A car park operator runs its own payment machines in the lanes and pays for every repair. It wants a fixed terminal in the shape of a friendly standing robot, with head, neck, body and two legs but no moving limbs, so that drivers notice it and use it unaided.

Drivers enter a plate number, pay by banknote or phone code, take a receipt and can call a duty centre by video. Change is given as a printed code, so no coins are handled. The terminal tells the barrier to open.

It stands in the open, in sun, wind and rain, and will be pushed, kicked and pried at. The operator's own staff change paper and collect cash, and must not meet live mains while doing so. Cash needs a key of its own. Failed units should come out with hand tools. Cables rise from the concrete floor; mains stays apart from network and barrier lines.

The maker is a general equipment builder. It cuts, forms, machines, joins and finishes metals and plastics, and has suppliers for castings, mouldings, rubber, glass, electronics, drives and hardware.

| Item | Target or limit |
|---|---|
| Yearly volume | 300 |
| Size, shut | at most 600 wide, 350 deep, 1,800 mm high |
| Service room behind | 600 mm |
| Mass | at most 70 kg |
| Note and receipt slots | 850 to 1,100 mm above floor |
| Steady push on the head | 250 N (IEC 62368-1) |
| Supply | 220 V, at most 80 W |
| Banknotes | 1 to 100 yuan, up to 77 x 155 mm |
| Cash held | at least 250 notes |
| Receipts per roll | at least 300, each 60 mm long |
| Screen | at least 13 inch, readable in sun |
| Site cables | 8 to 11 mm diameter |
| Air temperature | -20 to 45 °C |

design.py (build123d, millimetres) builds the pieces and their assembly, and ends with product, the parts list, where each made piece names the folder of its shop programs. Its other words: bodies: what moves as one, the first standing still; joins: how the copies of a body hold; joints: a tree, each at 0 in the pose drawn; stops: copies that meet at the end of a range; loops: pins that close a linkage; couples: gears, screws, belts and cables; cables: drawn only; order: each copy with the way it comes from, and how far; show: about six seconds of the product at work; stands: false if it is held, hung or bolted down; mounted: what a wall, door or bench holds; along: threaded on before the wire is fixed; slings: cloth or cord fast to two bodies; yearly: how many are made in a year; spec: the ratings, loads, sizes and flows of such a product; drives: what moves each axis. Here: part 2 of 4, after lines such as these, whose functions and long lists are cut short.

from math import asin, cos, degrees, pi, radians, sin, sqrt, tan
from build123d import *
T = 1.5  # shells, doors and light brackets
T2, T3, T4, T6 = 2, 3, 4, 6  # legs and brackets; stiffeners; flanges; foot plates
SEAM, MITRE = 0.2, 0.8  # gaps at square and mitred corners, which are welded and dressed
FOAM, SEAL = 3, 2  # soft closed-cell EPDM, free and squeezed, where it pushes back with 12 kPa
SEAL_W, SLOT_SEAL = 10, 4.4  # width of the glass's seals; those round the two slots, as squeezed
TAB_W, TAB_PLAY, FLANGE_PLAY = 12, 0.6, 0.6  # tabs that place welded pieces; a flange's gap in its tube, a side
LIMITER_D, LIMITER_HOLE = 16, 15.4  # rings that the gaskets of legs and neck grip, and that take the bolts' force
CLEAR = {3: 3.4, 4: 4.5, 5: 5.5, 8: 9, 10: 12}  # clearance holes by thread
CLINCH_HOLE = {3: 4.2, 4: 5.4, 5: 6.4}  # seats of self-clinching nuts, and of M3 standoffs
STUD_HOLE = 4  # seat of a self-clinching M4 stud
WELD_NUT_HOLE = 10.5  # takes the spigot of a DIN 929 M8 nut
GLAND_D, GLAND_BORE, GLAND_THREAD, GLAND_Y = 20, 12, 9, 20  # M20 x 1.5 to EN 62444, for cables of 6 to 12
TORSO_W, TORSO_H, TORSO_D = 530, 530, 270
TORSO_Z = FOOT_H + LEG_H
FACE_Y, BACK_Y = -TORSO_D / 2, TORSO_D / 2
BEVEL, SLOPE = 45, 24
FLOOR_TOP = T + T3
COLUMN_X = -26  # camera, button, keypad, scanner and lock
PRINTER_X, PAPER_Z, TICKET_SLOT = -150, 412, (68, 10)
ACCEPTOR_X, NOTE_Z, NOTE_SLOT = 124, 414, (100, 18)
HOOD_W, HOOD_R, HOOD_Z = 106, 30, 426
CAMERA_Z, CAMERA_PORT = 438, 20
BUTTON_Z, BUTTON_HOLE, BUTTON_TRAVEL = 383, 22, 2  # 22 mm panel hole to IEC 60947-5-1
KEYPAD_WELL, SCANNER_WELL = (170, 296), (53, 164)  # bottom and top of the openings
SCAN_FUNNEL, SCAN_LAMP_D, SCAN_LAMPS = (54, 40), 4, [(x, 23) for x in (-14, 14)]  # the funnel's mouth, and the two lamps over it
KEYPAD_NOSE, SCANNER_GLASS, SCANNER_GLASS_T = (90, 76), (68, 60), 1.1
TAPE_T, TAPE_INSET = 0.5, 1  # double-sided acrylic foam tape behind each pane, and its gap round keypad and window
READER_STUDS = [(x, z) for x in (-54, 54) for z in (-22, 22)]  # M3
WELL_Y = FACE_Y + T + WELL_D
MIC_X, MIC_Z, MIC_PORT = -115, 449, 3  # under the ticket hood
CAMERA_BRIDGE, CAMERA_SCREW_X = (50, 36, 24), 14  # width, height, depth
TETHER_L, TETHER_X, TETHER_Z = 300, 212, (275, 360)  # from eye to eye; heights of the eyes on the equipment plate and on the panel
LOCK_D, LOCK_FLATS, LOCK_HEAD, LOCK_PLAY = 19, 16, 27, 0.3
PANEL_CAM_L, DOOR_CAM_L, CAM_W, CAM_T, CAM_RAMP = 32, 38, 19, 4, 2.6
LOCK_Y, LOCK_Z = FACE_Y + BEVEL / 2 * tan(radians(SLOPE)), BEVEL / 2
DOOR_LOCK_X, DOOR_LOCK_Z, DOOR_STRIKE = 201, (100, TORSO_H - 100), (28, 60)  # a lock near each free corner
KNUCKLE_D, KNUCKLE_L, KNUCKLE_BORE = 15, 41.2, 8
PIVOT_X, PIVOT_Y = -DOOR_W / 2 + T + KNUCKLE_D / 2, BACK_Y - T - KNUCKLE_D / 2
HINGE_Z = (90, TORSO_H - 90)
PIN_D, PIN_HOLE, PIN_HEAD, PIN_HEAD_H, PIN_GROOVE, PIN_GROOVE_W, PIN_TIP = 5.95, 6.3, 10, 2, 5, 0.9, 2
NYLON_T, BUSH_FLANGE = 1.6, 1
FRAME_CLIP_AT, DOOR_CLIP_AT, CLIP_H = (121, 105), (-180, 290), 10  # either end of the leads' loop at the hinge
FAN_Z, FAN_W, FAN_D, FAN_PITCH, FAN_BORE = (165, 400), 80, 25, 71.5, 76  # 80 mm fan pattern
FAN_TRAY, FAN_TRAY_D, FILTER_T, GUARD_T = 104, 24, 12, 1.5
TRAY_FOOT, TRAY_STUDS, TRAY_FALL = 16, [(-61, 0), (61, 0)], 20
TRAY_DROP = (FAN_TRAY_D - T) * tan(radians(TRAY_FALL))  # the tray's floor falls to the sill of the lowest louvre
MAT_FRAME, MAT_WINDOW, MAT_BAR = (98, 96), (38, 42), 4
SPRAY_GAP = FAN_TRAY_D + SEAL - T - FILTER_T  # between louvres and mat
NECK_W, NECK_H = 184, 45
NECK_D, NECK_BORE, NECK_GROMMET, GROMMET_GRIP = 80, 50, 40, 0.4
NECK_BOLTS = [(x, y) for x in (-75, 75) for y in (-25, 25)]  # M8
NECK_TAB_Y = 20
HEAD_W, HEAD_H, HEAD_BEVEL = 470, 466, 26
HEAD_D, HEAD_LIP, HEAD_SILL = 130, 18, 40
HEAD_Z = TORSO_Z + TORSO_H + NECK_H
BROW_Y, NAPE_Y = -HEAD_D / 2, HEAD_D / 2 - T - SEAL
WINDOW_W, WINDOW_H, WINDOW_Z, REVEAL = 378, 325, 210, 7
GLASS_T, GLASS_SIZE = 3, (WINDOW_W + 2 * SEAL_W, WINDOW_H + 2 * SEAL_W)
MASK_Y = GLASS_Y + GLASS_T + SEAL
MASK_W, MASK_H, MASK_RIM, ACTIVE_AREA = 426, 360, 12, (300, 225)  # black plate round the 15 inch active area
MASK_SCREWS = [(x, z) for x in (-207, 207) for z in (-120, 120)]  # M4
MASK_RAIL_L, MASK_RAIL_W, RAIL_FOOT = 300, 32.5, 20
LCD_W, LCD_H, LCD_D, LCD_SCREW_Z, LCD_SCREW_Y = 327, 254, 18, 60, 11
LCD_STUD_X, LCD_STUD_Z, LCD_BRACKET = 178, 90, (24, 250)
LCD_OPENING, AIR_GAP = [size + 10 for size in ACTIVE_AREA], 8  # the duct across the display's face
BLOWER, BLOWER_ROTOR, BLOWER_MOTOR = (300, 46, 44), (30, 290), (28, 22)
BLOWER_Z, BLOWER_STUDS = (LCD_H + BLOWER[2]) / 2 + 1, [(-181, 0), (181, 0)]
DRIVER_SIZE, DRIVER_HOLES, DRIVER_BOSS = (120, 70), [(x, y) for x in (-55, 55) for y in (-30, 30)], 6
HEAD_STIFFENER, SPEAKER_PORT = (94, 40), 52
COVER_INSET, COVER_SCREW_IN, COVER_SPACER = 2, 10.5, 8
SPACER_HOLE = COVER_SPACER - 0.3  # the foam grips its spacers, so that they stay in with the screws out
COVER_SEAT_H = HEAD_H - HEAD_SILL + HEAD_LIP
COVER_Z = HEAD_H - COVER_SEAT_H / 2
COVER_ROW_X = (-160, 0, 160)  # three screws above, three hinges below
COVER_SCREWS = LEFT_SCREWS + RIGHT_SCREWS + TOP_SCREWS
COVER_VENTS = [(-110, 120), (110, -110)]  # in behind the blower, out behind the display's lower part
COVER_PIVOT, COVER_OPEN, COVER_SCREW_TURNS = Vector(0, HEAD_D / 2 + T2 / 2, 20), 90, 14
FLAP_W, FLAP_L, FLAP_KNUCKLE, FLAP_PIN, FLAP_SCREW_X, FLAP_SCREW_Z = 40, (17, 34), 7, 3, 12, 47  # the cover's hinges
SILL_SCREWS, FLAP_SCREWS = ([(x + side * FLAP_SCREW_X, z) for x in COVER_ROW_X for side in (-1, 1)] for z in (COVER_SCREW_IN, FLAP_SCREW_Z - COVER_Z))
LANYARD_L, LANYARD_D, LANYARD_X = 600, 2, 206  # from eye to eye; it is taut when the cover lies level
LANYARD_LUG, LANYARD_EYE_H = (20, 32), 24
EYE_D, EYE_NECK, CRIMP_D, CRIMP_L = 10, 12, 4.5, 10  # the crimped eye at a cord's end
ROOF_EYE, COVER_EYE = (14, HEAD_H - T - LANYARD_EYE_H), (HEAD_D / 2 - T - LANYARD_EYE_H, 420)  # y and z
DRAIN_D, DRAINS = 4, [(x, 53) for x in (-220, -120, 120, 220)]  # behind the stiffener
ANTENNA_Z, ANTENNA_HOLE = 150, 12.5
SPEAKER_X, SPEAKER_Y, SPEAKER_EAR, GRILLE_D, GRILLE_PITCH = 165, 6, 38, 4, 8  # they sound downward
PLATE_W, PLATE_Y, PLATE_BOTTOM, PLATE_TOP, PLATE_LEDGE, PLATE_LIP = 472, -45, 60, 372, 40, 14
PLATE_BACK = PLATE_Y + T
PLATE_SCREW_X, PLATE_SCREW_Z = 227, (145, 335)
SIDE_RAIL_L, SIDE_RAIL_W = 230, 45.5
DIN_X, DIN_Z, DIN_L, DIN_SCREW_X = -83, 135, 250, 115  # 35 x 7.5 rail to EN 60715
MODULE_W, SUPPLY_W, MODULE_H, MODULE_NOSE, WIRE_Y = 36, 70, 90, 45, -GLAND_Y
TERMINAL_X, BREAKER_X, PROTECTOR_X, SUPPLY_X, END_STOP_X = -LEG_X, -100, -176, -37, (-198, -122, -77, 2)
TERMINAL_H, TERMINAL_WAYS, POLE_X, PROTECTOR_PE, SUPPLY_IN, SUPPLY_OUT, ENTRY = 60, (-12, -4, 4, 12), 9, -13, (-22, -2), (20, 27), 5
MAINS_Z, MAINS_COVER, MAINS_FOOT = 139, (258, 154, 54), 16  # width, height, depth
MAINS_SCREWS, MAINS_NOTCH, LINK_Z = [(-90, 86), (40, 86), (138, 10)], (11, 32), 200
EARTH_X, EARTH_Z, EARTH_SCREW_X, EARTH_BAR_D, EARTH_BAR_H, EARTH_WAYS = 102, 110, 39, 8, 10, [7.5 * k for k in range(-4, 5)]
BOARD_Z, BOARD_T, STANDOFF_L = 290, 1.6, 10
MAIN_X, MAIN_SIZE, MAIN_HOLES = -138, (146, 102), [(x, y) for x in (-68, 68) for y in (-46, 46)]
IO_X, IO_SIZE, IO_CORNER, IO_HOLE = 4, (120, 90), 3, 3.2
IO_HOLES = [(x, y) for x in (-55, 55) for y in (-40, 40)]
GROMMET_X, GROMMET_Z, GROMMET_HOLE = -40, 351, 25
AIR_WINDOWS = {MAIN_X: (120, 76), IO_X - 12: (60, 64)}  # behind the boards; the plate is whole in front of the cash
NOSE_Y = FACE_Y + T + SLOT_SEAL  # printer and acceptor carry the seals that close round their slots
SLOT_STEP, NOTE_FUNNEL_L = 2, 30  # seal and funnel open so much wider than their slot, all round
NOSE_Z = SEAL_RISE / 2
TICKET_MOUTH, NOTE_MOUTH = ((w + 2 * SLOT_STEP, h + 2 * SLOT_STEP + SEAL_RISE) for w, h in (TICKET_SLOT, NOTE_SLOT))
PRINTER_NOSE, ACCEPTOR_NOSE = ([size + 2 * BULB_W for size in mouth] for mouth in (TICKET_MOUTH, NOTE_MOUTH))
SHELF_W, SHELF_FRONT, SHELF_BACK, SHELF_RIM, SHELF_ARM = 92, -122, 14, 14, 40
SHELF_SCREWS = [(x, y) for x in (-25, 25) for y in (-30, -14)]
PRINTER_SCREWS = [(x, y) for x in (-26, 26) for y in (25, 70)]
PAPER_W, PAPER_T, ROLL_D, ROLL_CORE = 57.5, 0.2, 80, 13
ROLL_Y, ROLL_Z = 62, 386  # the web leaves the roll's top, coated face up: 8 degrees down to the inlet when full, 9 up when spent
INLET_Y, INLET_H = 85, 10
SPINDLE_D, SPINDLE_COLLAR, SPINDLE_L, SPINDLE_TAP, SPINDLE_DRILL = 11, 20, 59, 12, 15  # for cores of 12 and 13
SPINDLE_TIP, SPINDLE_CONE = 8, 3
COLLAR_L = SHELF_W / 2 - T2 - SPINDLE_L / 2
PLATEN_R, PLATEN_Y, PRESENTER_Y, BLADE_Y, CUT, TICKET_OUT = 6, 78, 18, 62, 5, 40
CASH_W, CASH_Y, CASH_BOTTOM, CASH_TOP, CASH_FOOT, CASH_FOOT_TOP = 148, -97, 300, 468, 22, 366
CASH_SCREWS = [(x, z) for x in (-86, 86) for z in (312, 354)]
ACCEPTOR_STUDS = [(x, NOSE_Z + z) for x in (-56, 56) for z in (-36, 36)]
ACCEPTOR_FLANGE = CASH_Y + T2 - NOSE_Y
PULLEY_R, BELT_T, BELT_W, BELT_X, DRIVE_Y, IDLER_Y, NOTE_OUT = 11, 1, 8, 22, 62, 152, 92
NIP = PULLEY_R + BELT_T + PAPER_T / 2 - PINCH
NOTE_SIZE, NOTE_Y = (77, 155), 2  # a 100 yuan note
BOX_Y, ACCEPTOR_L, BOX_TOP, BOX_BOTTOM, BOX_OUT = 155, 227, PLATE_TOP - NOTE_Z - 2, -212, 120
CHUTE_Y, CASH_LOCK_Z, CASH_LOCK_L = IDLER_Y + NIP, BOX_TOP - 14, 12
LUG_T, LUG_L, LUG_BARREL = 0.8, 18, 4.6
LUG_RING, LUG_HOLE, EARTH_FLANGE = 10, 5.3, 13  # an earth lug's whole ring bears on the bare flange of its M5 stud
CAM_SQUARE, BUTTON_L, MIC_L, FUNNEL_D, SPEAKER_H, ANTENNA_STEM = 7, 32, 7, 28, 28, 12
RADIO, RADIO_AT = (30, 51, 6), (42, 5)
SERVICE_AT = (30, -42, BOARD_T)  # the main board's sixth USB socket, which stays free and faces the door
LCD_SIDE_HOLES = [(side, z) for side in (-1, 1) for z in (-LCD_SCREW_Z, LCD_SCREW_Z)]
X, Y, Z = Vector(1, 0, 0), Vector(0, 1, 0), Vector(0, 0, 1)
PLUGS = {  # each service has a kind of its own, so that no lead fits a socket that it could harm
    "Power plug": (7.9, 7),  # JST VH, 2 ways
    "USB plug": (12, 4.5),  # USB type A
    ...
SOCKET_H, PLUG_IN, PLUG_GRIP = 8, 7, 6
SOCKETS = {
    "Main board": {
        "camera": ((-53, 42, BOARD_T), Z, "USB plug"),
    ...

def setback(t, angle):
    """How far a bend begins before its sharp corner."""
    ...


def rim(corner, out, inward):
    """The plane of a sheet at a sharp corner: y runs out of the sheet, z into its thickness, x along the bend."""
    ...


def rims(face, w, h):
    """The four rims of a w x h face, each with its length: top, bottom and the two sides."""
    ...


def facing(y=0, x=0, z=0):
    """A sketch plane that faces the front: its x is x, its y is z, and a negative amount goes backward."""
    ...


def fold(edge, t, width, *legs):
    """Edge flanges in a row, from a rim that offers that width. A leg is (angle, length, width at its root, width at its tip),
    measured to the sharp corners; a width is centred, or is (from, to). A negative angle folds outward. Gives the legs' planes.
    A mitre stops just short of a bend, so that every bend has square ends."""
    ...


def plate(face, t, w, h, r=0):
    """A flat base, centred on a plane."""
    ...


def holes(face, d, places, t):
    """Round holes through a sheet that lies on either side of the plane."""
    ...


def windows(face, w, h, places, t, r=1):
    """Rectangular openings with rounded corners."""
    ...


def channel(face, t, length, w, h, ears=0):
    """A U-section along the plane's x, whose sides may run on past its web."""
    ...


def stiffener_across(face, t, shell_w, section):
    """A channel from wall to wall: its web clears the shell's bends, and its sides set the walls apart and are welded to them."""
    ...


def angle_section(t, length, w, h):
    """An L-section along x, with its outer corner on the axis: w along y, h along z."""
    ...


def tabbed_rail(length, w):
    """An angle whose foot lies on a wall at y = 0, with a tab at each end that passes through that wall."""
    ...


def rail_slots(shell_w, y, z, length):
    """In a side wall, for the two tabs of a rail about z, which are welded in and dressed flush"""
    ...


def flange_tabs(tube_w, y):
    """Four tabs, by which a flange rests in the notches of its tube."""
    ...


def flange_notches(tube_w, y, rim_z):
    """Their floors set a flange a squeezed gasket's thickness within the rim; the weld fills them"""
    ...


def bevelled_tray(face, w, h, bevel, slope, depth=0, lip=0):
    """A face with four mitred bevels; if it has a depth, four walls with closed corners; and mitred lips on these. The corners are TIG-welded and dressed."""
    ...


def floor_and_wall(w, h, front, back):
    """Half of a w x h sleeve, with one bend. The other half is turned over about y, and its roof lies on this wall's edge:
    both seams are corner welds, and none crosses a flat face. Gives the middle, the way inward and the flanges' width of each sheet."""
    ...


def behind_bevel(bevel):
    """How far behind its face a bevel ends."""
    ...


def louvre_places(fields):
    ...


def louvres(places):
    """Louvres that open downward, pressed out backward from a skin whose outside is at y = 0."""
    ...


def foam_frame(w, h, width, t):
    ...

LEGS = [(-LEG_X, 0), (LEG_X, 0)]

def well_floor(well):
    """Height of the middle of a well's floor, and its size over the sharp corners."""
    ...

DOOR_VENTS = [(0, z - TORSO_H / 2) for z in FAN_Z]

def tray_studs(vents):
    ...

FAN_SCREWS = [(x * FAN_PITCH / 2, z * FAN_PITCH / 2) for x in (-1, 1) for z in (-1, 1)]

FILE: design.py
def make_tray_seal():
    """Its lower bar lies flush with the sill of the lowest louvre."""
    side = FAN_TRAY + 2 * TRAY_FOOT
    with BuildPart() as seal:
        add(Pos(0, -TRAY_DROP / 2) * foam_frame(side, side + TRAY_DROP, TRAY_FOOT, FOAM))
        holes(Plane.XY, SPACER_HOLE, TRAY_STUDS, FOAM)
    return seal.part


def make_mat_frame():
    """Holds the mat off the louvres, so that drops fall out of the air before it. The ends of its legs are tacked to the skin."""
    (w, h), (across, up) = MAT_FRAME, ((size + MAT_BAR) / 2 for size in MAT_WINDOW)
    with BuildPart() as frame:
        channel(Plane((0, 0, 0), Z, Y), T, h, w, SPRAY_GAP)
        windows(facing(), *MAT_WINDOW, [(x, z) for x in (-across, across) for z in (-up, up)], T, 3)
    return frame.part


# ======== Neck and head
def make_neck_half():
    face = Plane((0, -NECK_D / 2, NECK_H / 2), Z, Y)
    with BuildPart() as half:
        channel(face, T2, NECK_H, NECK_W, NECK_D / 2)
        for rim_z in (0, NECK_H):
            flange_notches(NECK_W, NECK_TAB_Y, rim_z)
    return half.part


def make_neck_flange():
    """Closes either end of the neck, a squeezed gasket's thickness within its rim"""
    with BuildPart() as flange:
        plate(Plane.XY, T4, NECK_W - 2 * (T2 + FLANGE_PLAY), NECK_D - 2 * (T2 + FLANGE_PLAY), T2)
        flange_tabs(NECK_W, NECK_TAB_Y)
        holes(Plane.XY, NECK_BORE, [(0, 0)], T4)
        holes(Plane.XY, WELD_NUT_HOLE, NECK_BOLTS, T4)
    return flange.part


def make_neck_seal():
    """Runs outside the bolts, so that rain on the cabinet's roof reaches no hole"""
    with BuildPart() as seal:
        plate(Plane.XY, FOAM, NECK_W - 2 * T2 - 1, NECK_D - 2 * T2 - 1, T2)
        holes(Plane.XY, NECK_BORE, [(0, 0)], FOAM)
        holes(Plane.XY, LIMITER_HOLE, NECK_BOLTS, FOAM)
    return seal.part


SPEAKERS = [(-SPEAKER_X, SPEAKER_Y), (SPEAKER_X, SPEAKER_Y)]
SPEAKER_STUDS = [(x + ear, y) for x, y in SPEAKERS for ear in (-SPEAKER_EAR, SPEAKER_EAR)]
GRILLE = [(x + GRILLE_PITCH * (i + j / 2), y + GRILLE_PITCH * j * sqrt(3) / 2) for x, y in SPEAKERS for j in range(-2, 3) for i in range(-2, 3) if abs(i + j) <= 2]


OPENING_W, OPENING_H, SLANT = WINDOW_W + 2 * REVEAL, WINDOW_H + 2 * REVEAL, REVEAL * sqrt(2)


def make_head_bezel():
    window = Plane((0, BROW_Y, WINDOW_Z), -X, Y)
    with BuildPart() as bezel:
        bevelled_tray(Plane((0, BROW_Y, HEAD_H / 2), -X, Y), HEAD_W, HEAD_H, HEAD_BEVEL, SLOPE)
        with BuildSketch(window):
            Rectangle(OPENING_W + T * sqrt(2), OPENING_H + 2 * setback(T, 45))
        extrude(amount=T, mode=Mode.SUBTRACT)
        for edge, along in rims(window, OPENING_W, OPENING_H)[:2]:  # the sloping reveal above and below the screen
            fold(rim(edge.origin, -edge.y_dir, Y), T, along, (45, SLANT, along, along - 2 * REVEAL))
    return bezel.part


def make_window_jamb():
    """The sloping reveal beside the screen."""
    with BuildPart() as jamb:
        with BuildSketch():
            half = OPENING_H / 2 - SEAM
            Polygon((-half, 0), (half, 0), (half - REVEAL, SLANT), (REVEAL - half, SLANT), align=None)
        extrude(amount=T)
    return jamb.part


def make_glass_land():
    """A flat seat for the front seal of the glass, welded all round behind the reveal"""
    with BuildPart() as land:
        plate(Plane.XY, T, GLASS_SIZE[0] + 4, GLASS_SIZE[1] + 4, 3)
        windows(Plane.XY, WINDOW_W, WINDOW_H, [(0, 0)], T)
    return land.part


def head_half(cover):
    """Floor or roof with one side, and a mitred lip at the back."""
    for middle, inward, wide in floor_and_wall(HEAD_W, HEAD_H, BROW_Y + behind_bevel(HEAD_BEVEL), NAPE_Y - 2 * T):
        fold(rim(middle + Y * NAPE_Y, Y, inward), T, wide, (90, HEAD_LIP, wide, wide - 2 * HEAD_LIP))
    holes(cover, CLINCH_HOLE[4], COVER_SCREWS, T)


def make_head_floor():
    """Its rear lip runs on upward as a sill for the cover's hinges"""
    with BuildPart() as shell:
        head_half(facing(NAPE_Y, z=COVER_Z))
        plate(facing(NAPE_Y, z=(HEAD_LIP + HEAD_SILL) / 2), T, HEAD_W - 2 * (HEAD_LIP + SEAM), HEAD_SILL - HEAD_LIP)
        holes(facing(NAPE_Y), CLINCH_HOLE[4], SILL_SCREWS, T)
        rail_slots(HEAD_W, MASK_Y - T2 / 2, WINDOW_Z, MASK_RAIL_L)
        holes(Plane.XY, DRAIN_D, DRAINS, T)
        holes(Plane.XY, NECK_GROMMET, [(0, 0)], T)
        holes(Plane.XY, CLEAR[8], NECK_BOLTS, T)
        holes(Plane.XY, GRILLE_D, GRILLE, T)
    return shell.part


def make_head_roof():
    """Lies on its roof here, and is turned over about y."""
    with BuildPart() as shell:
        head_half(Plane((0, NAPE_Y, HEAD_H - COVER_Z), -X, -Y))
        rail_slots(HEAD_W, MASK_Y - T2 / 2, HEAD_H - WINDOW_Z, MASK_RAIL_L)
    return shell.part


def make_head_stiffener():
    """Takes a push on the head from its sides to the neck, and carries the speakers"""
    with BuildPart() as stiffener:
        stiffener_across(Plane((0, SPEAKER_Y, 0)), T2, HEAD_W, HEAD_STIFFENER)
        holes(Plane.XY, NECK_GROMMET, [(0, 0)], T2)
        holes(Plane.XY, CLEAR[8], NECK_BOLTS, T2)
        holes(Plane.XY, SPEAKER_PORT, SPEAKERS, T2)
        holes(Plane.XY, 3, SPEAKER_STUDS, T2)
    return stiffener.part


def make_mask_rail():
    with BuildPart() as rail:
        tabbed_rail(MASK_RAIL_L, MASK_RAIL_W)
        holes(Plane.XY, CLINCH_HOLE[4], [(z, HEAD_W / 2 - T - x) for x, z in MASK_SCREWS if x > 0], T2)
    return rail.part


LCD_STUDS = [(x, z) for x in (-LCD_STUD_X, LCD_STUD_X) for z in (-LCD_STUD_Z, LCD_STUD_Z)]


def make_screen_mask():
    """Clamps the glass between its two seals, frames the active area and carries the display. Its rims keep the squeeze even"""
    with BuildPart() as mask:
        channel(Plane.XY, T, MASK_W, MASK_H, MASK_RIM)
        windows(Plane.XY, *LCD_OPENING, [(0, 0)], T)
        holes(Plane.XY, CLEAR[4], MASK_SCREWS, T)
        holes(Plane.XY, STUD_HOLE, LCD_STUDS + [(x, BLOWER_Z) for x, _ in BLOWER_STUDS], T)
    return mask.part


def make_glass_seal():
    return foam_frame(*GLASS_SIZE, SEAL_W, FOAM)


def make_display_bracket():
    """Stands the display off the mask, and closes one side of the duct between them"""
    with BuildPart() as bracket:
        angle_section(T, LCD_BRACKET[1], LCD_BRACKET[0], AIR_GAP + LCD_D)
        holes(Plane.XY, CLEAR[4], [(z, LCD_STUD_X - LCD_W / 2) for z in (-LCD_STUD_Z, LCD_STUD_Z)], T)
        holes(facing(), CLEAR[3], [(z, AIR_GAP + LCD_SCREW_Y) for z in (-LCD_SCREW_Z, LCD_SCREW_Z)], T)
    return bracket.part


COVER_SIZE = (HEAD_W - 2 * COVER_INSET, COVER_SEAT_H - 2 * COVER_INSET)


def make_head_cover():
    """Folds down on three hinges and hangs level on two lanyards, with its fan trays up. About the middle of its outside"""
    with BuildPart() as cover:
        plate(facing(), T, *COVER_SIZE)
        holes(facing(), CLEAR[4], COVER_SCREWS, T)
        holes(facing(), CLINCH_HOLE[4], FLAP_SCREWS, T)
        holes(facing(), ANTENNA_HOLE, [(0, ANTENNA_Z)], T)
        holes(facing(), STUD_HOLE, tray_studs(COVER_VENTS), T)
        louvres(louvre_places(COVER_VENTS))
    return cover.part


def make_cover_seal():
    with BuildPart() as seal:
        add(foam_frame(HEAD_W - 4 * T, COVER_SEAT_H - 4 * T, HEAD_LIP - 2 * T, FOAM))
        holes(Plane.XY, SPACER_HOLE, COVER_SCREWS, FOAM)
    return seal.part


def make_lanyard_lug():
    """Takes a cord's eye: under the head's roof, on its cover, or behind the front panel"""
    with BuildPart() as lug:
        angle_section(T2, LANYARD_LUG[0], RAIL_FOOT, LANYARD_LUG[1])
        holes(facing(), CLINCH_HOLE[4], [(0, LANYARD_EYE_H)], T2)
    return lug.part


# ======== Equipment plate and its brackets
BOARD_POSTS = [(middle - x, BOARD_Z + y) for middle, pattern in ((MAIN_X, MAIN_HOLES), (IO_X, IO_HOLES)) for x, y in pattern]
DIN_SCREWS = [(DIN_X + x, DIN_Z) for x in (-DIN_SCREW_X, DIN_SCREW_X)]
PLATE_SCREWS = [(x, z) for x in (-PLATE_SCREW_X, PLATE_SCREW_X) for z in PLATE_SCREW_Z]
EARTH_SCREWS = [(EARTH_X + x, EARTH_Z) for x in (-EARTH_SCREW_X, EARTH_SCREW_X)]
MAINS_NUTS = [(DIN_X + x, MAINS_Z + z) for x, z in MAINS_SCREWS]
BRACKET_SCREWS = [(ACCEPTOR_X + x, z) for x, z in CASH_SCREWS]
TETHER_SCREWS = [(x, TETHER_Z[0]) for x in (-TETHER_X, TETHER_X)]


def make_equipment_plate():
    """Its front is at y = 0. The ledge along its top carries the printer shelf and supports the acceptor."""
    ledge = 2 * (TORSO_W / 2 - T - SIDE_RAIL_W - 2)
    with BuildPart() as board:
        plate(Plane((0, 0, (PLATE_BOTTOM + PLATE_TOP) / 2), -X, Y), T, PLATE_W, PLATE_TOP - PLATE_BOTTOM - 4 * T, 3)
        fold(rim((0, 0, PLATE_TOP), Z, Y), T, ledge, (90, PLATE_LEDGE, ledge, ledge))
        fold(rim((0, T, PLATE_BOTTOM), -Z, -Y), T, ledge, (90, PLATE_LIP, ledge, ledge))
        holes(facing(), CLEAR[5], PLATE_SCREWS, T)
        holes(facing(), CLINCH_HOLE[3], BOARD_POSTS, T)
        holes(facing(), CLINCH_HOLE[4], DIN_SCREWS + EARTH_SCREWS + MAINS_NUTS + BRACKET_SCREWS + TETHER_SCREWS, T)
        for x, size in AIR_WINDOWS.items():
            windows(facing(), *size, [(x, BOARD_Z)], T, 10)
        holes(facing(), GROMMET_HOLE, [(GROMMET_X, GROMMET_Z)], T)
        holes(Plane((PRINTER_X, -PLATE_Y, PLATE_TOP)), CLINCH_HOLE[4], SHELF_SCREWS, T)
    return board.part


def make_mains_cover():
    """Shuts in every mains core, and is earthed by its screws. Only the 45 mm noses of the units (DIN 43880) look out. Its feet lie at y = 0."""
    w, h, d = MAINS_COVER
    face, rail_z = facing(d), DIN_Z - MAINS_Z
    top, bottom, right, left = (edge for edge, _ in rims(face, w, h))
    across, high = w - 4 * T, h - 4 * T
    top_foot, side_foot = (MAINS_SCREWS[0][0] - 30, MAINS_SCREWS[1][0] + 20), (MAINS_SCREWS[2][1] - 25, MAINS_SCREWS[2][1] + 25)
    with BuildPart() as cover:
        plate(face, T, across, high)
        fold(top, T, across, (90, d - T, across, across), (-90, MAINS_FOOT, top_foot, top_foot))
        fold(right, T, high, (90, d - T, high, high), (-90, MAINS_FOOT, *[(-side_foot[1], -side_foot[0])] * 2))
        fold(bottom, T, across, (90, d - 2 * T, across, across))
        fold(left, T, high, (90, d, high, high))
        for x, unit_w in ((PROTECTOR_X, MODULE_W), (BREAKER_X, MODULE_W), (SUPPLY_X, SUPPLY_W)):
            windows(face, unit_w + 3, MODULE_NOSE + 2, [(x - DIN_X, rail_z)], T)
        windows(Plane.XY, 2.5, 26, [(SUPPLY_X - DIN_X + 6 * k, d / 2) for k in range(-5, 3)], h)  # air for the supply
        notch, deep = MAINS_NOTCH
        windows(Plane.XY.offset(-h / 2), GLAND_BORE + 2, 2 * deep, [(TERMINAL_X - DIN_X, 0)], T, 4)
        windows(Plane.XY.offset(h / 2), notch, 2 * deep, [(SUPPLY_X + sum(SUPPLY_OUT) / 2 - DIN_X, 0)], T, 4)
        windows(Plane.YZ.offset(w / 2), 2 * deep, notch, [(0, LINK_Z - MAINS_Z)], T, 4)
        holes(facing(), CLEAR[4], MAINS_SCREWS, T)
    return cover.part


def make_printer_shelf():
    """A channel whose left side runs on as an arm, and carries the paper spindle just inside the door."""
    side, high, end = -SHELF_W / 2, ROLL_Z - PLATE_TOP, ROLL_Y + 14
    with BuildPart() as shelf:
        channel(Plane((0, (SHELF_FRONT + SHELF_BACK) / 2, 0), Y, Z), T2, SHELF_BACK - SHELF_FRONT, SHELF_W, SHELF_RIM)
        with BuildSketch(Plane.YZ.offset(side)):
            Polygon((SHELF_BACK - 60, SHELF_RIM), (SHELF_BACK, SHELF_RIM), (SHELF_BACK, 2 * T2), (end, 2 * T2), (end, SHELF_ARM), (SHELF_BACK - 20, SHELF_ARM), align=None)
            fillet(vertices().group_by(Axis.Y)[-1], 10)
        extrude(amount=T2)
        holes(Plane.YZ.offset(side), CLEAR[5], [(ROLL_Y, high)], T2)
        holes(Plane.XY, CLEAR[4], SHELF_SCREWS, T2)
        holes(Plane((0, NOSE_Y, 0)), CLEAR[3], PRINTER_SCREWS, T2)
    return shelf.part


def make_paper_spindle():
    """Tapped M5 at both ends: one screw holds it to the shelf, a thumb screw keeps the roll on."""
    end = COLLAR_L + SPINDLE_L
    with BuildPart() as spindle:
        with BuildSketch(Plane.XZ):
            Polygon((0, 0), (SPINDLE_COLLAR / 2, 0), (SPINDLE_COLLAR / 2, COLLAR_L), (SPINDLE_D / 2, COLLAR_L), (SPINDLE_D / 2, end - SPINDLE_CONE), (SPINDLE_TIP / 2, end), (0, end), align=None)
        revolve(axis=Axis.Z)
        chamfer(edges().filter_by(GeomType.CIRCLE).sort_by(Axis.Z)[0], 0.5)
        with Locations(Plane((0, 0, end)), Plane((0, 0, 0), X, -Z)):
            Hole(5 / 2, SPINDLE_TAP)
            Hole(4.2 / 2, SPINDLE_DRILL)
    return spindle.part


def make_cash_bracket():
    """A hat section that holds the acceptor's flange out in front of the equipment plate; its face is at y = 0."""
    tall, foot, deep = (CASH_BOTTOM, CASH_TOP), (CASH_BOTTOM, CASH_FOOT_TOP), PLATE_Y - CASH_Y - T2
    with BuildPart() as bracket:
        fold(rim((CASH_W / 2, 0, 0), X, Y), T2, tall, (90, deep, tall, foot), (-90, CASH_FOOT, foot, foot))
        mirror(about=Plane.YZ)
        plate(Plane((0, 0, sum(tall) / 2), -X, Y), T2, CASH_W - 4 * T2, CASH_TOP - CASH_BOTTOM)
        windows(facing(), ACCEPTOR_NOSE[0] + 2, ACCEPTOR_NOSE[1] + 2, [(0, NOTE_Z + NOSE_Z)], T2)
        holes(facing(z=NOTE_Z), STUD_HOLE, ACCEPTOR_STUDS, T2)
        holes(facing(deep), CLEAR[4], CASH_SCREWS, T2)
    return bracket.part


def make_io_board():
    """Fuses and shares out the 12 V, reads four inputs, switches three relays, the fans and the button's lamp, and reports over USB."""
    with BuildPart() as board:
        with BuildSketch():
            RectangleRounded(*IO_SIZE, IO_CORNER)
            with Locations(*IO_HOLES):
                Circle(IO_HOLE / 2, mode=Mode.SUBTRACT)
        extrude(amount=BOARD_T)
    return board.part


# ======== Standard parts
def block(x, y, z, mode=Mode.ADD):
    """A box from its extents; a single number is a width about 0."""
    (x0, x1), (y0, y1), (z0, z1) = (sorted(e) if isinstance(e, tuple) else (-e / 2, e / 2) for e in (x, y, z))
    with Locations((x0, y0, z0)):
        Box(x1 - x0, y1 - y0, z1 - z0, align=Align.MIN, mode=mode)


def rod(d, start, way, length, mode=Mode.ADD):
    with Locations(Plane(start, z_dir=way)):
        Cylinder(d / 2, length, align=(Align.CENTER, Align.CENTER, Align.MIN), mode=mode)


def hexagon(flats, z, h, mode=Mode.ADD):
    with BuildSketch(Plane.XY.offset(z)) as outline:
        RegularPolygon(flats / 2, 6, major_radius=False)
    extrude(outline.sketch, h, mode=mode)


def make_screw(d, length, head, high, key=0):
    """A pan head with a cross recess, or a head with a socket for that key."""
    with BuildPart() as screw:
        rod(head, (0, 0, 0), Z, high)
        fillet(edges().sort_by(Axis.Z)[-1], min(0.55 * high, 0.2 * head) if high < d else 0.8)
        rod(d, (0, 0, 0), -Z, length)
        if key:
            hexagon(key, high, -0.55 * high, Mode.SUBTRACT)
        else:
            block(head / 2, d / 5, (high / 2, high), Mode.SUBTRACT)
            block(d / 5, head / 2, (high / 2, high), Mode.SUBTRACT)
    return screw.part

def make_nut(d, flats, high, flange=0):
    with BuildPart() as nut:
        hexagon(flats, 0, high)
        if flange:
            rod(flange, (0, 0, 0), Z, 1)
        rod(d, (0, 0, 0), Z, high, Mode.SUBTRACT)
    return nut.part


def make_weld_nut():
    with BuildPart() as nut:
        add(make_nut(8, 14, 6.5))
        add(Pos(0, 0, -0.9) * make_washer(8, WELD_NUT_HOLE - 0.1, 0.9))
    return nut.part


def make_washer(bore, outside, t):
    with BuildPart() as washer:
        rod(outside, (0, 0, 0), Z, t)
        rod(bore, (0, 0, 0), Z, t, Mode.SUBTRACT)
    return washer.part


def make_clinch_nut(d, body, high):
    with BuildPart() as nut:
        rod(body, (0, 0, 0), Z, high)
        rod(CLINCH_HOLE[d], (0, 0, 0), -Z, 0.9)
        rod(d, (0, 0, -1), Z, high + 1, Mode.SUBTRACT)
    return nut.part


def make_stud(d, length, foot=0):
    with BuildPart() as stud:
        rod(d, (0, 0, 0), Z, length)
        if foot:
            rod(foot, (0, 0, 0), Z, LUG_T)
    return stud.part


def make_thumb_screw():
    with BuildPart() as screw:
        rod(20, (0, 0, 0), Z, 4)
        chamfer(edges().filter_by(GeomType.CIRCLE), 0.5)
        rod(5, (0, 0, 0), -Z, 10)
    return screw.part


def make_clip():
    with BuildPart() as clip:
        add(make_washer(PIN_GROOVE, 11, 0.7))
        block((0, 6), 4.1, (0, 1), Mode.SUBTRACT)
    return clip.part


def make_hinge_bush():
    with BuildPart() as bush:
        rod(12, (0, 0, 0), Z, BUSH_FLANGE)
        rod(KNUCKLE_BORE + 0.06, (0, 0, 0), -Z, 7)
        rod(6.04, (0, 0, -7), Z, 8, Mode.SUBTRACT)
    return bush.part


def make_gland():
    with BuildPart() as gland:
        rod(GLAND_D, (0, 0, 0), -Z, GLAND_THREAD)
        hexagon(24, 0, 4)
        rod(19, (0, 0, 0), Z, 28)
        hexagon(24, 7, 15)
        holes(Plane.XY, GLAND_BORE, [(0, 0)], 28)
    return gland.part


def make_grommet(hole, t, leads=(), grip=0):
    """Open, or closed round those leads. grip: how far its waist and lips are squeezed."""
    with BuildPart() as grommet:
        rod(hole + 2 * grip, (0, 0, 0), Z, t)
        for z in (grip - 2, t - grip):
            rod(hole + 4, (0, 0, z), Z, 2)
        for d, x, y in leads or [(hole - 6, 0, 0)]:
            rod(d, (x, y, -2), Z, t + 4, Mode.SUBTRACT)
    return grommet.part


def make_cable_clip(bore):
    """Its leads run along y."""
    with BuildPart() as clip:
        block(12, 26, (0, 2))
        block(4, 6, (0, CLIP_H))
        rod(bore + 2.5, (0, -3, CLIP_H), Y, 6)
        rod(bore, (0, -3, CLIP_H), Y, 6, Mode.SUBTRACT)
    return clip.part


def make_earth_lug():
    """A ring terminal whose barrel points along x."""
    with BuildPart() as lug:
        rod(LUG_RING, (0, 0, 0), Z, LUG_T)
        block((0, 10), 4, (0, LUG_T))
        rod(LUG_BARREL, (8, 0, LUG_BARREL / 2), X, LUG_L - 8)
        rod(LUG_HOLE, (0, 0, 0), Z, LUG_T, Mode.SUBTRACT)
    return lug.part


def make_plug(kind, less=0):
    """A keyed plug, about the foot of its socket."""
    w, h = PLUGS[kind][0] - less, PLUGS[kind][1]
    with BuildPart() as plug:
        block(w, h, (SOCKET_H - PLUG_IN, SOCKET_H))
        block((0.5, 2), (h / 2, h / 2 + 0.6), (SOCKET_H - PLUG_IN, SOCKET_H))
        block(w + 2, h + 2, (SOCKET_H, SOCKET_H + PLUG_GRIP))
    return plug.part


def seat(point, way):
    """A place whose z points that way, and whose x lies level."""
    return Location(Plane(point, Y if abs(way.X) > 0.9 else X, way))


def sockets(unit):
    for point, way, kind in SOCKETS[unit].values():
        w, h = PLUGS[kind]
        with Locations(seat(point, way)):
            block(w + 2.4, h + 2.4, (0, SOCKET_H))
        add(seat(point, way) * make_plug(kind, 0.04), mode=Mode.SUBTRACT)


# ======== Bought units
def lock_sector(length, start, arc, more, mode):
    with BuildSketch(Plane.XZ.rotated((0, 0, start))) as section:
        with Locations((6 + more / 2, 5 - length)):
            Rectangle(2.4 + more, 3 + 2 * more)
    revolve(section.sketch, Axis.Z, arc, mode=mode)


def make_lock_body(length):
    """The head bears at z = 0."""
    with BuildPart() as body:
        rod(LOCK_D, (0, 0, 0), -Z, length - 0.2)
        block(LOCK_FLATS, LOCK_D, (-length, 0), Mode.INTERSECT)
        rod(LOCK_HEAD, (0, 0, 0), Z, 3.5)
        chamfer(edges().sort_by(Axis.Z)[-1], 2)
        rod(13.1, (0, 0, 0), -Z, length, Mode.SUBTRACT)
        rod(17.1, (0, 0, 0), Z, 4, Mode.SUBTRACT)
        lock_sector(length, 30, 120, 0.1, Mode.SUBTRACT)
    return body.part


def make_lock_plug(length):
    with BuildPart() as plug:
        rod(17, (0, 0, 0.1), Z, 3)
        rod(13, (0, 0, 0.1), -Z, length + 0.1)
        lock_sector(length, 30, 30, 0, Mode.ADD)
        block(CAM_SQUARE, CAM_SQUARE, (-length, 0.2 - length - CAM_T))
        block(1.6, 9, (-10, 4), Mode.SUBTRACT)
        rod(5, (0, 0, -length - CAM_T), Z, 12, Mode.SUBTRACT)
    return plug.part


def make_lock_cam(length, ramp=0):
    """With a ramp, its bevelled edges ride up on the strike and draw the door in."""
    with BuildPart() as cam:
        with BuildSketch(Plane.XY.offset(-ramp)) as arm:
            SlotCenterPoint(((length - CAM_W / 2) / 2, 0), (0, 0), CAM_W)
        extrude(amount=ramp - CAM_T)
        if ramp:
            extrude(arm.sketch, ramp, taper=65)
            with BuildSketch():
                SlotCenterPoint((4, 0), (0, 0), CAM_W)
            extrude(amount=-CAM_T)
        block(CAM_SQUARE, CAM_SQUARE, (-CAM_T, 0), Mode.SUBTRACT)
    return cam.part


def flap_leaf(y, length, screw_z, knuckles):
    """One leaf of a cover hinge, about the pin: its underside lies at y, and it runs up or down by that length."""
    root = (FLAP_KNUCKLE / 2 + 0.5) * length / abs(length)
    block(FLAP_W, (y, y + T2), (root, length))
    for start, end in knuckles:
        block((start, end), (y, y + T2), (0, root))
        rod(FLAP_KNUCKLE, (start, 0, 0), X, end - start)
    holes(facing(y), CLEAR[4], [(x, screw_z - COVER_PIVOT.Z) for x in (-FLAP_SCREW_X, FLAP_SCREW_X)], T2)


def make_sill_leaf():
    with BuildPart() as leaf:
        flap_leaf(NAPE_Y - COVER_PIVOT.Y, -FLAP_L[0], COVER_SCREW_IN, [(-FLAP_W / 2, -FLAP_W / 4), (FLAP_W / 4, FLAP_W / 2)])
        rod(FLAP_PIN, (-FLAP_W / 2, 0, 0), X, FLAP_W)
    return leaf.part


def make_cover_leaf():
    with BuildPart() as leaf:
        flap_leaf(-T2 / 2, FLAP_L[1], FLAP_SCREW_Z, [(0.2 - FLAP_W / 4, FLAP_W / 4 - 0.2)])
        holes(Plane.YZ, FLAP_PIN + 0.1, [(0, 0)], FLAP_W)
    return leaf.part


def cord_eye(face, off=0):
    """A ring about the plane's origin, whose crimp points along x and lies so far off the ring's middle."""
    with BuildSketch(face) as ring:
        Circle(EYE_D / 2)
        Rectangle(EYE_NECK + 2, 3, align=(Align.MIN, Align.CENTER))
        Circle(CLEAR[4] / 2, mode=Mode.SUBTRACT)
    extrude(ring.sketch, LANYARD_D / 2, both=True)
    rod(CRIMP_D, face.from_local_coords((EYE_NECK, 0, off)), face.x_dir, CRIMP_L)


def make_panel_tether():
    """As it lies in the shut cabinet, in two bights. Each eye points the way that the cord pulls when the panel hangs on it."""
    off = CRIMP_D / 2 - LANYARD_D / 2 + SEAM
    near, far, (low, high) = PLATE_Y - LANYARD_D / 2 - off, FACE_Y + T + LANYARD_EYE_H, TETHER_Z
    middle, r = (near + far) / 2, (near - far) / 4
    tail = (TETHER_L - (high - low) - 2 * pi * r) / 4
    with BuildPart() as tether:
        with BuildLine(Plane.YZ):
            Line((near, low - EYE_NECK), (near, low - tail))
            TangentArc((near, low - tail), (middle, low - tail), tangent=(0, -1))
            Line((middle, low - tail), (middle, high + tail))
            TangentArc((middle, high + tail), (far, high + tail), tangent=(0, 1))
            Line((far, high + tail), (far, high + EYE_NECK))
        with BuildSketch(Plane((0, near, low - EYE_NECK))):
            Circle(LANYARD_D / 2)
        sweep()
        cord_eye(Plane((0, near + off, low), -Z, -Y), off)
        cord_eye(Plane((0, far, high), Z, X))
    return tether.part


def make_lanyard():
    """As it hangs in the shut head, in a bight between its two eyes."""
    (near, top), (far, end) = ROOF_EYE, COVER_EYE
    r = (far - near) / 2
    low = (top + end + pi * r - LANYARD_L) / 2
    with BuildPart() as lanyard:
        with BuildSketch(Plane((0, near, low))):
            Circle(LANYARD_D / 2)
        revolve(axis=Axis((0, near + r, low), X), revolution_arc=180)
        for y, z in (ROOF_EYE, COVER_EYE):
            rod(LANYARD_D, (0, y, low), Z, z - low - EYE_NECK)
            cord_eye(Plane((0, y, z), -Z, X))
    return lanyard.part


def make_button_body():
    with BuildPart() as body:
        rod(25, (0, 0, 0), Z, 2)
        chamfer(edges().sort_by(Axis.Z)[-1], 1)
        rod(BUTTON_HOLE, (0, 0, 0), -Z, BUTTON_L)
        rod(20, (0, 0, 0), Z, 2, Mode.SUBTRACT)
        rod(15.1, (0, 0, 0), -Z, 4, Mode.SUBTRACT)
        rod(17.1, (0, 0, -4), -Z, 2 + BUTTON_TRAVEL, Mode.SUBTRACT)
        sockets("Button body")
    return body.part


def make_button_cap():
    with BuildPart() as cap:
        rod(15, (0, 0, 2), -Z, 6)
        rod(17, (0, 0, -4), -Z, 2)
    return cap.part


def make_fan_frame():
    with BuildPart() as frame:
        plate(Plane.XY, FAN_D, FAN_W, FAN_W, 4)
        rod(FAN_BORE + 1, (0, 0, 0), Z, FAN_D, Mode.SUBTRACT)
        block(FAN_W, 4, (0, 3))
        block(4, FAN_W, (0, 3))
        rod(34, (0, 0, 0), Z, 3)
        rod(26, (0, 0, 0), Z, 18)
        rod(3.05, (0, 0, 4), Z, 14, Mode.SUBTRACT)
        holes(Plane.XY, CLEAR[4], FAN_SCREWS, FAN_D)
    return frame.part


def make_fan_rotor():
    with BuildPart() as rotor:
        with PolarLocations(26, 7):
            Box(24, 20, 1.2, rotation=(40, 0, 0))
        Cylinder(FAN_BORE / 2 - 0.5, 20, mode=Mode.INTERSECT)
        rod(34, (0, 0, -9), Z, 18)
        rod(27, (0, 0, -9), Z, 14.1, Mode.SUBTRACT)
        rod(3, (0, 0, -8.9), Z, 15)
    return rotor.part


def make_fan_guard():
    with BuildPart() as guard:
        with BuildSketch():
            for r in range(38, 6, -6):
                Circle(r)
                Circle(r - GUARD_T, mode=Mode.SUBTRACT)
            for angle in (45, 135):
                Rectangle(FAN_PITCH * sqrt(2), GUARD_T, rotation=angle)
            with Locations(*FAN_SCREWS):
                Circle(4)
                Circle(CLEAR[4] / 2, mode=Mode.SUBTRACT)
        extrude(amount=GUARD_T)
    return guard.part


def make_blower():
    """A cross-flow fan whose base lies at y = 0. It draws through a grille behind, and blows down through a slot along its base."""
    length, deep, high = BLOWER
    with BuildPart() as blower:
        block(length, (0, deep), high)
        block(2 * BLOWER_STUDS[1][0] + 14, (0, T), 20)
        rod(BLOWER_MOTOR[0], (length / 2, deep / 2, 0), X, BLOWER_MOTOR[1])
        block(BLOWER_ROTOR[1] + 4, (T, deep - T), high - 2 * T, Mode.SUBTRACT)
        windows(facing(deep), BLOWER_ROTOR[1], 6, [(0, 8 * k) for k in range(-2, 3)], T)
        block(BLOWER_ROTOR[1] + 4, (T, AIR_GAP + T), (-high / 2, 0), Mode.SUBTRACT)
        block(length, (AIR_GAP + T, AIR_GAP + 2 * T), (-high / 2, -12))  # tongue
        rod(3.05, (-length / 2, deep / 2, 0), X, length, Mode.SUBTRACT)
        holes(facing(), CLEAR[4], BLOWER_STUDS, T)
    return blower.part


def make_blower_rotor():
    d, length = BLOWER_ROTOR
    with BuildPart() as rotor:
        with BuildSketch(Plane.YZ):
            with PolarLocations(d / 2 - 2.5, 12):
                Rectangle(4.5, 0.8, rotation=30)
        extrude(amount=length / 2, both=True)
        for x in (-length / 2, -0.5, length / 2 - 1):
            rod(d, (x, 0, 0), X, 1)
        for side in (-1, 1):
            rod(6, (side * length / 2, 0, 0), side * X, 1.9)
            rod(3, (side * length / 2, 0, 0), side * X, 4.9)
    return rotor.part


def make_slab(w, h, t, r=1):
    with BuildPart() as slab:
        plate(Plane.XY, t, w, h, r)
    return slab.part


def make_display():
    """A metal-cased panel with its backlight driver along one edge; its front is at y = 0."""
    with BuildPart() as display:
        block(LCD_W, (0, LCD_D), LCD_H)
        block(LCD_OPENING[0], (0, 3), LCD_OPENING[1], Mode.SUBTRACT)
        block((120, 150), (LCD_D, LCD_D + 6), 160)
        for x, z in DRIVER_HOLES:
            rod(6, (x, LCD_D, z), Y, DRIVER_BOSS)
            rod(3, (x, LCD_D - 1, z), Y, DRIVER_BOSS + 1, Mode.SUBTRACT)
        for side, z in LCD_SIDE_HOLES:
            rod(3, (side * LCD_W / 2, LCD_SCREW_Y, z), -side * X, 7, Mode.SUBTRACT)
        sockets("Display")
    return display.part


def make_display_driver():
    with BuildPart() as board:
        plate(Plane.XY, BOARD_T, *DRIVER_SIZE, 2)
        holes(Plane.XY, IO_HOLE, DRIVER_HOLES, BOARD_T)
        block(20, 20, (0, 4))
        for x in (28, 38):
            rod(8, (x, 8, 0), Z, 11)
        sockets("Display driver")
    return board.part


def make_main_board():
    w, h = PLUGS["USB plug"]
    with BuildPart() as board:
        plate(Plane.XY, BOARD_T, *MAIN_SIZE, 3)
        holes(Plane.XY, IO_HOLE, MAIN_HOLES, BOARD_T)
        with Locations(SERVICE_AT):
            block(w + 2.4, h + 2.4, (0, SOCKET_H))
            block(w, h, (SOCKET_H - PLUG_IN, SOCKET_H), Mode.SUBTRACT)
        for y in (-24, -12):
            rod(8, (-44, y, 0), Z, 12)
        sockets("Main board")
    return board.part


def make_radio_module():
    with BuildPart() as radio:
        plate(Plane.XY, RADIO[2], *RADIO[:2], 1)
        sockets("Radio module")
    return radio.part


def make_heat_sink():
    with BuildPart() as sink:
        block(40, 40, (0, 3))
        with GridLocations(5.5, 0, 8, 1):
            block(1.5, 40, (0, 12))
    return sink.part


def make_speaker():
    with BuildPart() as speaker:
        with BuildSketch():
            Circle(30)
            SlotCenterToCenter(2 * SPEAKER_EAR, 10)
        extrude(amount=2)
        with Locations((0, 0, 9)):
            Cone(28, 16, 14)
        rod(40, (0, 0, 16), Z, SPEAKER_H - 16)
        with Locations((0, 0, 6)):
            Cone(25, 8, 12, mode=Mode.SUBTRACT)
        holes(Plane.XY, CLEAR[3], [(-SPEAKER_EAR, 0), (SPEAKER_EAR, 0)], 2)
    return speaker.part


def make_antenna():
    with BuildPart() as antenna:
        rod(46, (0, 0, 0), Z, 15)
        fillet(edges().sort_by(Axis.Z)[-1], 6)
        rod(12, (0, 0, 0), -Z, ANTENNA_STEM)
    return antenna.part


def make_camera():
    with BuildPart() as camera:
        block(36, (0, 8), 32)
        rod(14, (0, 0, 0), -Y, CAMERA_BRIDGE[2] - 3)
        holes(facing(), CLEAR[3], [(-CAMERA_SCREW_X, 0), (CAMERA_SCREW_X, 0)], 8)
        sockets("Camera")
    return camera.part


def make_microphone():
    with BuildPart() as microphone:
        rod(12, (0, 0, 0), Z, MIC_L)
        rod(MIC_PORT, (0, 0, 0), Z, 2, Mode.SUBTRACT)
        sockets("Microphone")
    return microphone.part


def make_keypad():
    with BuildPart() as keypad:
        block(KEYPAD_NOSE[0], (-T - TAPE_T, 0), KEYPAD_NOSE[1])
        block(120, (0, 2), 84)
        block(94, (0, 14), 80)
        holes(facing(), CLEAR[3], READER_STUDS, 2)
        sockets("Keypad")
    return keypad.part


def make_scanner():
    """A white funnel with the lens at its bottom, and two lamps in its upper rim."""
    with BuildPart() as scanner:
        block(120, (0, 2), 60)
        block(78, (0, 46), (-30, 36))
        with BuildSketch(facing()):
            Rectangle(*SCAN_FUNNEL)
        with BuildSketch(facing(FUNNEL_D)):
            Rectangle(16, 12)
        loft(mode=Mode.SUBTRACT)
        holes(facing(), SCAN_LAMP_D, SCAN_LAMPS, 1)
        holes(facing(), CLEAR[3], READER_STUDS, 2)
        sockets("Scanner")
    return scanner.part


def make_din_rail():
    with BuildPart() as rail:
        block(DIN_L, (0, 7.5), 27)
        block(DIN_L, (6.5, 7.5), 35)
        block(DIN_L, (1, 7.5), 25, Mode.SUBTRACT)
        holes(facing(), CLEAR[4], [(-DIN_SCREW_X, 0), (DIN_SCREW_X, 0)], 1)
    return rail.part


def make_module(w, h, deep, top=(), bottom=(), nose=0, lever=False):
    """A unit that snaps on the 35 mm rail, with shrouded screw terminals above and below."""
    with BuildPart() as module:
        block(w, (3, deep), h)
        if nose:
            block(w, (3, nose), MODULE_NOSE)
        if lever:
            block(w - 8, (nose, nose + 9), (2, 9))
        block(w, (3, 7.5), 33.8, Mode.SUBTRACT)
        block(w, (6.5, 7.5), 35.2, Mode.SUBTRACT)
        for side, ways in ((1, top), (-1, bottom)):
            for x in ways:
                rod(6.5, (x, WIRE_Y - PLATE_BACK, side * h / 2), -side * Z, ENTRY, Mode.SUBTRACT)
                rod(5, (x, deep, side * (h / 2 - 10)), -Y, 5, Mode.SUBTRACT)
    return module.part


def make_earth_bar():
    """Leads enter from above or below; the clamp screws face the door."""
    with BuildPart() as bar:
        block(2 * EARTH_SCREW_X + 10, (0, EARTH_BAR_D), EARTH_BAR_H)
        holes(facing(), CLEAR[4], [(-EARTH_SCREW_X, 0), (EARTH_SCREW_X, 0)], EARTH_BAR_D)
        holes(Plane.XY, 5.2, [(x, EARTH_BAR_D / 2) for x in EARTH_WAYS], EARTH_BAR_H)
        for x in EARTH_WAYS:
            rod(6, (x, EARTH_BAR_D, 0), Y, 4)
            block((x - 0.5, x + 0.5), (EARTH_BAR_D + 2.5, EARTH_BAR_D + 4), 6, Mode.SUBTRACT)
    return bar.part


def make_printer():
    """About the mouth of its paper path: presenter, guillotine, then head and platen, over the motor and the control board."""
    floor, nip = PLATE_TOP + T2 - PAPER_Z, PLATEN_R + PAPER_T / 2
    with BuildPart() as printer:
        with Locations((0, 0, NOSE_Z)):
            block(PRINTER_NOSE[0], (0, 8), PRINTER_NOSE[1])
        block(76, (8, 92), (floor, 20))
        block(70, (11, 92), (floor + 10, -14), Mode.SUBTRACT)
        block(70, (11, 54), (3, 20), Mode.SUBTRACT)
        block(PAPER_W + 2, (0, 92), 1.2, Mode.SUBTRACT)
        block(PAPER_W + 4, (0, 4), 4, Mode.SUBTRACT)
        with BuildSketch(facing(INLET_Y)):
            Rectangle(PAPER_W + 2, 1.2)
        with BuildSketch(facing(92)):
            Rectangle(PAPER_W + INLET_H, INLET_H)
        loft(mode=Mode.SUBTRACT)
        block(64.2, (BLADE_Y - 0.1, BLADE_Y + 1.1), (2 - CUT, 12), Mode.SUBTRACT)
        for y in (PRESENTER_Y, PLATEN_Y):
            rod(2 * PLATEN_R + 1, (-30, y, -nip), X, 60, Mode.SUBTRACT)
            rod(4.1, (-38, y, -nip), X, 76, Mode.SUBTRACT)
        for x in (-20, 12):
            rod(2 * PLATEN_R, (x, PRESENTER_Y, nip), X, 8)
        block(PAPER_W, (PLATEN_Y - 3, PLATEN_Y + 3), (PAPER_T / 2, 4))
        for x, y in PRINTER_SCREWS:
            rod(3, (x, y, floor), Z, 7, Mode.SUBTRACT)
        sockets("Printer")
    return printer.part


def make_printer_roller():
    with BuildPart() as roller:
        rod(2 * PLATEN_R, (-29.9, 0, 0), X, 59.8)
        rod(4, (-38, 0, 0), X, 76)
    return roller.part


def make_blade():
    """A V-shaped edge, bevelled at the back."""
    with BuildPart() as blade:
        with BuildSketch(facing(1)):
            Polygon((-32, 2), (0, 4), (32, 2), (32, 12), (-32, 12), align=None)
        extrude(amount=1)
        chamfer(edges().group_by(Axis.Y)[-1].group_by(Axis.Z)[0], 0.8)
    return blade.part


def make_paper(w, length):
    with BuildPart() as paper:
        block(w, (0, length), PAPER_T)
    return paper.part


def make_paper_web():
    """From the cutter, through the inlet, and up to the top of the roll; about the printer's mouth."""
    reach = Vector(ROLL_Y - NOSE_Y - INLET_Y, ROLL_Z - PAPER_Z + PAPER_T / 2)
    run = reach.normalized().rotate(Axis.Z, degrees(asin(ROLL_D / 2 / reach.length))) * sqrt(reach.length**2 - (ROLL_D / 2) ** 2)
    way = [(BLADE_Y + 2, 0), (INLET_Y, 0), (INLET_Y + run.X, run.Y)]
    with BuildPart() as web:
        with BuildSketch(Plane.YZ):
            Polygon(*[(y, z - PAPER_T / 2) for y, z in way], *[(y, z + PAPER_T / 2) for y, z in reversed(way)], align=None)
        extrude(amount=PAPER_W / 2, both=True)
    return web.part


def cash_ways(low, high):
    """Where the notes, and the cam of the cash lock, pass between the acceptor's floor and the top of the box."""
    block(NOTE_SIZE[0] + 3, (CHUTE_Y - 3, CHUTE_Y + 3), (low, high), Mode.SUBTRACT)
    block((-7, 17), (ACCEPTOR_L - CASH_LOCK_L - T3 - 0.5, ACCEPTOR_L - CASH_LOCK_L + 0.3), (low, high), Mode.SUBTRACT)


def make_acceptor():
    """About the mouth of its note path: nose, slotted flange, side frames, motor deck, control box, and the stacker below."""
    floor, back = PLATE_TOP - NOTE_Z, ACCEPTOR_FLANGE + 4
    with BuildPart() as acceptor:
        with Locations((0, 0, NOSE_Z)):
            block(ACCEPTOR_NOSE[0], (0, ACCEPTOR_FLANGE), ACCEPTOR_NOSE[1])
            block(128, (ACCEPTOR_FLANGE, back), 92)
        block(96, (back, ACCEPTOR_L), (floor, 30))
        block(96, (BOX_Y, ACCEPTOR_L), (BOX_BOTTOM - 3, floor))
        block(96, (95, 205), (30, 58))
        block(90, (back, ACCEPTOR_L - 3), (floor + 3, 27), Mode.SUBTRACT)
        block(89.4, (BOX_Y + 3, ACCEPTOR_L), (BOX_BOTTOM, BOX_TOP + 0.4), Mode.SUBTRACT)
        cash_ways(BOX_TOP, floor + 3)
        block((-17, -5), (DRIVE_Y - 12, DRIVE_Y + 12), (4, 27))  # gear case
        block(NOTE_SIZE[0] + 3, (0, back), 3, Mode.SUBTRACT)
        with BuildSketch(facing(z=NOSE_Z)):
            Rectangle(*NOTE_MOUTH)
        with BuildSketch(facing(NOTE_FUNNEL_L)):
            Rectangle(NOTE_SIZE[0] + 2, 2)
        loft(mode=Mode.SUBTRACT)
        for y in (DRIVE_Y, IDLER_Y):
            for z in (-NIP, NIP):
                rod(5.03, (-48, y, z), X, 96, Mode.SUBTRACT)
        windows(facing(back), CLEAR[4], 8, ACCEPTOR_STUDS, 4, 2)
        sockets("Acceptor")
    return acceptor.part


def note_way(w, t, mode):
    """A band along the note's path: level through both nips, round the rear wheels, and down to the cash box."""
    with BuildSketch(Plane((0, IDLER_Y, -NIP), Y, X)) as band:
        Circle(NIP + t / 2)
        Circle(NIP - t / 2, mode=Mode.SUBTRACT)
        Rectangle(2 * NIP, 2 * NIP, align=Align.MIN, mode=Mode.INTERSECT)
        with Locations((0, NIP)):
            Rectangle(IDLER_Y - ACCEPTOR_FLANGE - 4, t, align=(Align.MAX, Align.CENTER))
        with Locations((NIP, 0)):
            Rectangle(t, NOTE_Z - PLATE_TOP - 3 - NIP, align=(Align.CENTER, Align.MAX))
    extrude(band.sketch, w / 2, both=True, mode=mode)


def make_note_channel():
    """A red housing that passes infrared light, with slots for belts and wheels."""
    with BuildPart() as housing:
        note_way(90, 8, Mode.ADD)
        note_way(NOTE_SIZE[0] + 3, 3, Mode.SUBTRACT)
        for x in (-BELT_X, 0, BELT_X):
            block((x - 4.5, x + 4.5), (DRIVE_Y - 13, IDLER_Y + 13 if x else DRIVE_Y + 13), (-NIP - 13, 4), Mode.SUBTRACT)
        block((34, 40), (DRIVE_Y - 10, DRIVE_Y + 10), (0, 4), Mode.SUBTRACT)
    return housing.part


def make_note_shaft(r, driven=False):
    """A steel shaft with two spoked wheels; the driven one has a tyre and an encoder disc too."""
    with BuildPart() as shaft:
        for x in (-BELT_X, BELT_X):
            with BuildSketch(Plane.YZ.offset(x)):
                Circle(r)
                with PolarLocations(0.55 * r, 6):
                    Circle(r / 5, mode=Mode.SUBTRACT)
            extrude(amount=BELT_W / 2, both=True)
        rod(5, (-48, 0, 0), X, 96)
        for x in (-44.9, 42.9):
            rod(8, (x, 0, 0), X, 2)
        if driven:
            rod(2 * (r + BELT_T), (-BELT_W / 2, 0, 0), X, BELT_W)
            rod(20, (36.5, 0, 0), X, 1)
    return shaft.part


def make_note_belt():
    with BuildPart() as belt:
        with BuildSketch(Plane.YZ):
            SlotCenterToCenter(IDLER_Y - DRIVE_Y, 2 * (PULLEY_R + BELT_T))
            SlotCenterToCenter(IDLER_Y - DRIVE_Y, 2 * PULLEY_R, mode=Mode.SUBTRACT)
        extrude(amount=BELT_W / 2, both=True)
    return belt.part


def make_motor_can(d, length):
    with BuildPart() as motor:
        rod(d, (0, 0, 0), Z, length)
        chamfer(edges().sort_by(Axis.Z)[-1], 1)
        rod(d / 3, (0, 0, length), Z, 2)
    return motor.part


def make_cash_box():
    """Holds 300 notes upright, a stack of 36 in a room of 64 x 165.
    The stacker's belts, its pusher and the sprung plate lie undrawn in the bought unit"""
    with BuildPart() as box:
        block(89, (BOX_Y + 3, ACCEPTOR_L), (BOX_BOTTOM, BOX_TOP))
        block(83, (BOX_Y + 5, ACCEPTOR_L - 3), (BOX_BOTTOM + 2, BOX_TOP - 1), Mode.SUBTRACT)
        cash_ways(BOX_TOP - 1, BOX_TOP)
        block(40, (ACCEPTOR_L, ACCEPTOR_L + 6), (BOX_TOP - 56, BOX_TOP - 50))
        rod(LOCK_D, (0, ACCEPTOR_L, CASH_LOCK_Z), -Y, CASH_LOCK_L - 0.1)
        rod(13.1, (0, ACCEPTOR_L, CASH_LOCK_Z), -Y, CASH_LOCK_L, Mode.SUBTRACT)
    return box.part


def make_cash_lock():
    """Plug and cam of the box's own lock. The cam turns up into the acceptor's floor."""
    with BuildPart() as lock:
        rod(17, (0, 0, 0.1), Z, 2)
        rod(13, (0, 0, 0.1), -Z, CASH_LOCK_L + 0.1)
        with BuildSketch(Plane.XY.offset(-CASH_LOCK_L)):
            SlotCenterPoint((0, -7), (0, 0), 13)
        extrude(amount=-T3)
        block(1.6, 9, (-10, 4), Mode.SUBTRACT)
    return lock.part


# ======== Where the pieces stand
LEFT, RIGHT = (Pos(x, 0, 0) for x, _ in LEGS)
TORSO, HEAD = Pos(0, 0, TORSO_Z), Pos(0, 0, HEAD_Z)
OVER = Rot(0, 180, 0)


def at(frame, point, way=Z, along=None):
    """A place in that frame whose z points that way."""
    return frame * (Location(Plane(point, along, way)) if along else seat(point, way))


def on_floor(frame, z, pattern, way=Z):
    return [at(frame, (x, y, z), way) for x, y in pattern]


def on_wall(frame, y, pattern, way):
    return [at(frame, (x, y, z), way) for x, z in pattern]


INSIDE_Y, DOOR_IN = FACE_Y + T, BACK_Y - T
GLAND_Z = FLOOR_TOP + SEAL + T2
LOCK_WAY = -Y.rotate(Axis.X, SLOPE)
PANEL_LOCK, DOOR_LOCKS = at(TORSO, (COLUMN_X, LOCK_Y, LOCK_Z), LOCK_WAY, X), [at(TORSO, (DOOR_LOCK_X, BACK_Y, z), Y) for z in DOOR_LOCK_Z]
BUTTON = at(TORSO, (COLUMN_X, FACE_Y, BUTTON_Z), -Y)
KEYPAD, SCANNER = (TORSO * Pos(COLUMN_X, WELL_Y, well_floor(well)[0]) for well in (KEYPAD_WELL, SCANNER_WELL))
BRIDGE = TORSO * Pos(COLUMN_X, INSIDE_Y, CAMERA_Z)
HOODS = [TORSO * Pos(x, FACE_Y, HOOD_Z) for x in (PRINTER_X, ACCEPTOR_X)]
HINGES = [TORSO * Pos(PIVOT_X, PIVOT_Y, z) for z in HINGE_Z]
DOOR, COVER = TORSO * Pos(0, BACK_Y, TORSO_H / 2), HEAD * Pos(0, HEAD_D / 2, COVER_Z)
VENTED = {"Rear door-1": (DOOR, DOOR_VENTS), "Head cover-1": (COVER, COVER_VENTS)}
VENTS = [skin * Pos(x, -T, z) for skin, vents in VENTED.values() for x, z in vents]
TRAYS = [vent * Pos(0, -SEAL - FAN_TRAY_D, 0) for vent in VENTS]
COVER_HINGES = [HEAD * Pos(COVER_PIVOT + X * x) for x in COVER_ROW_X]
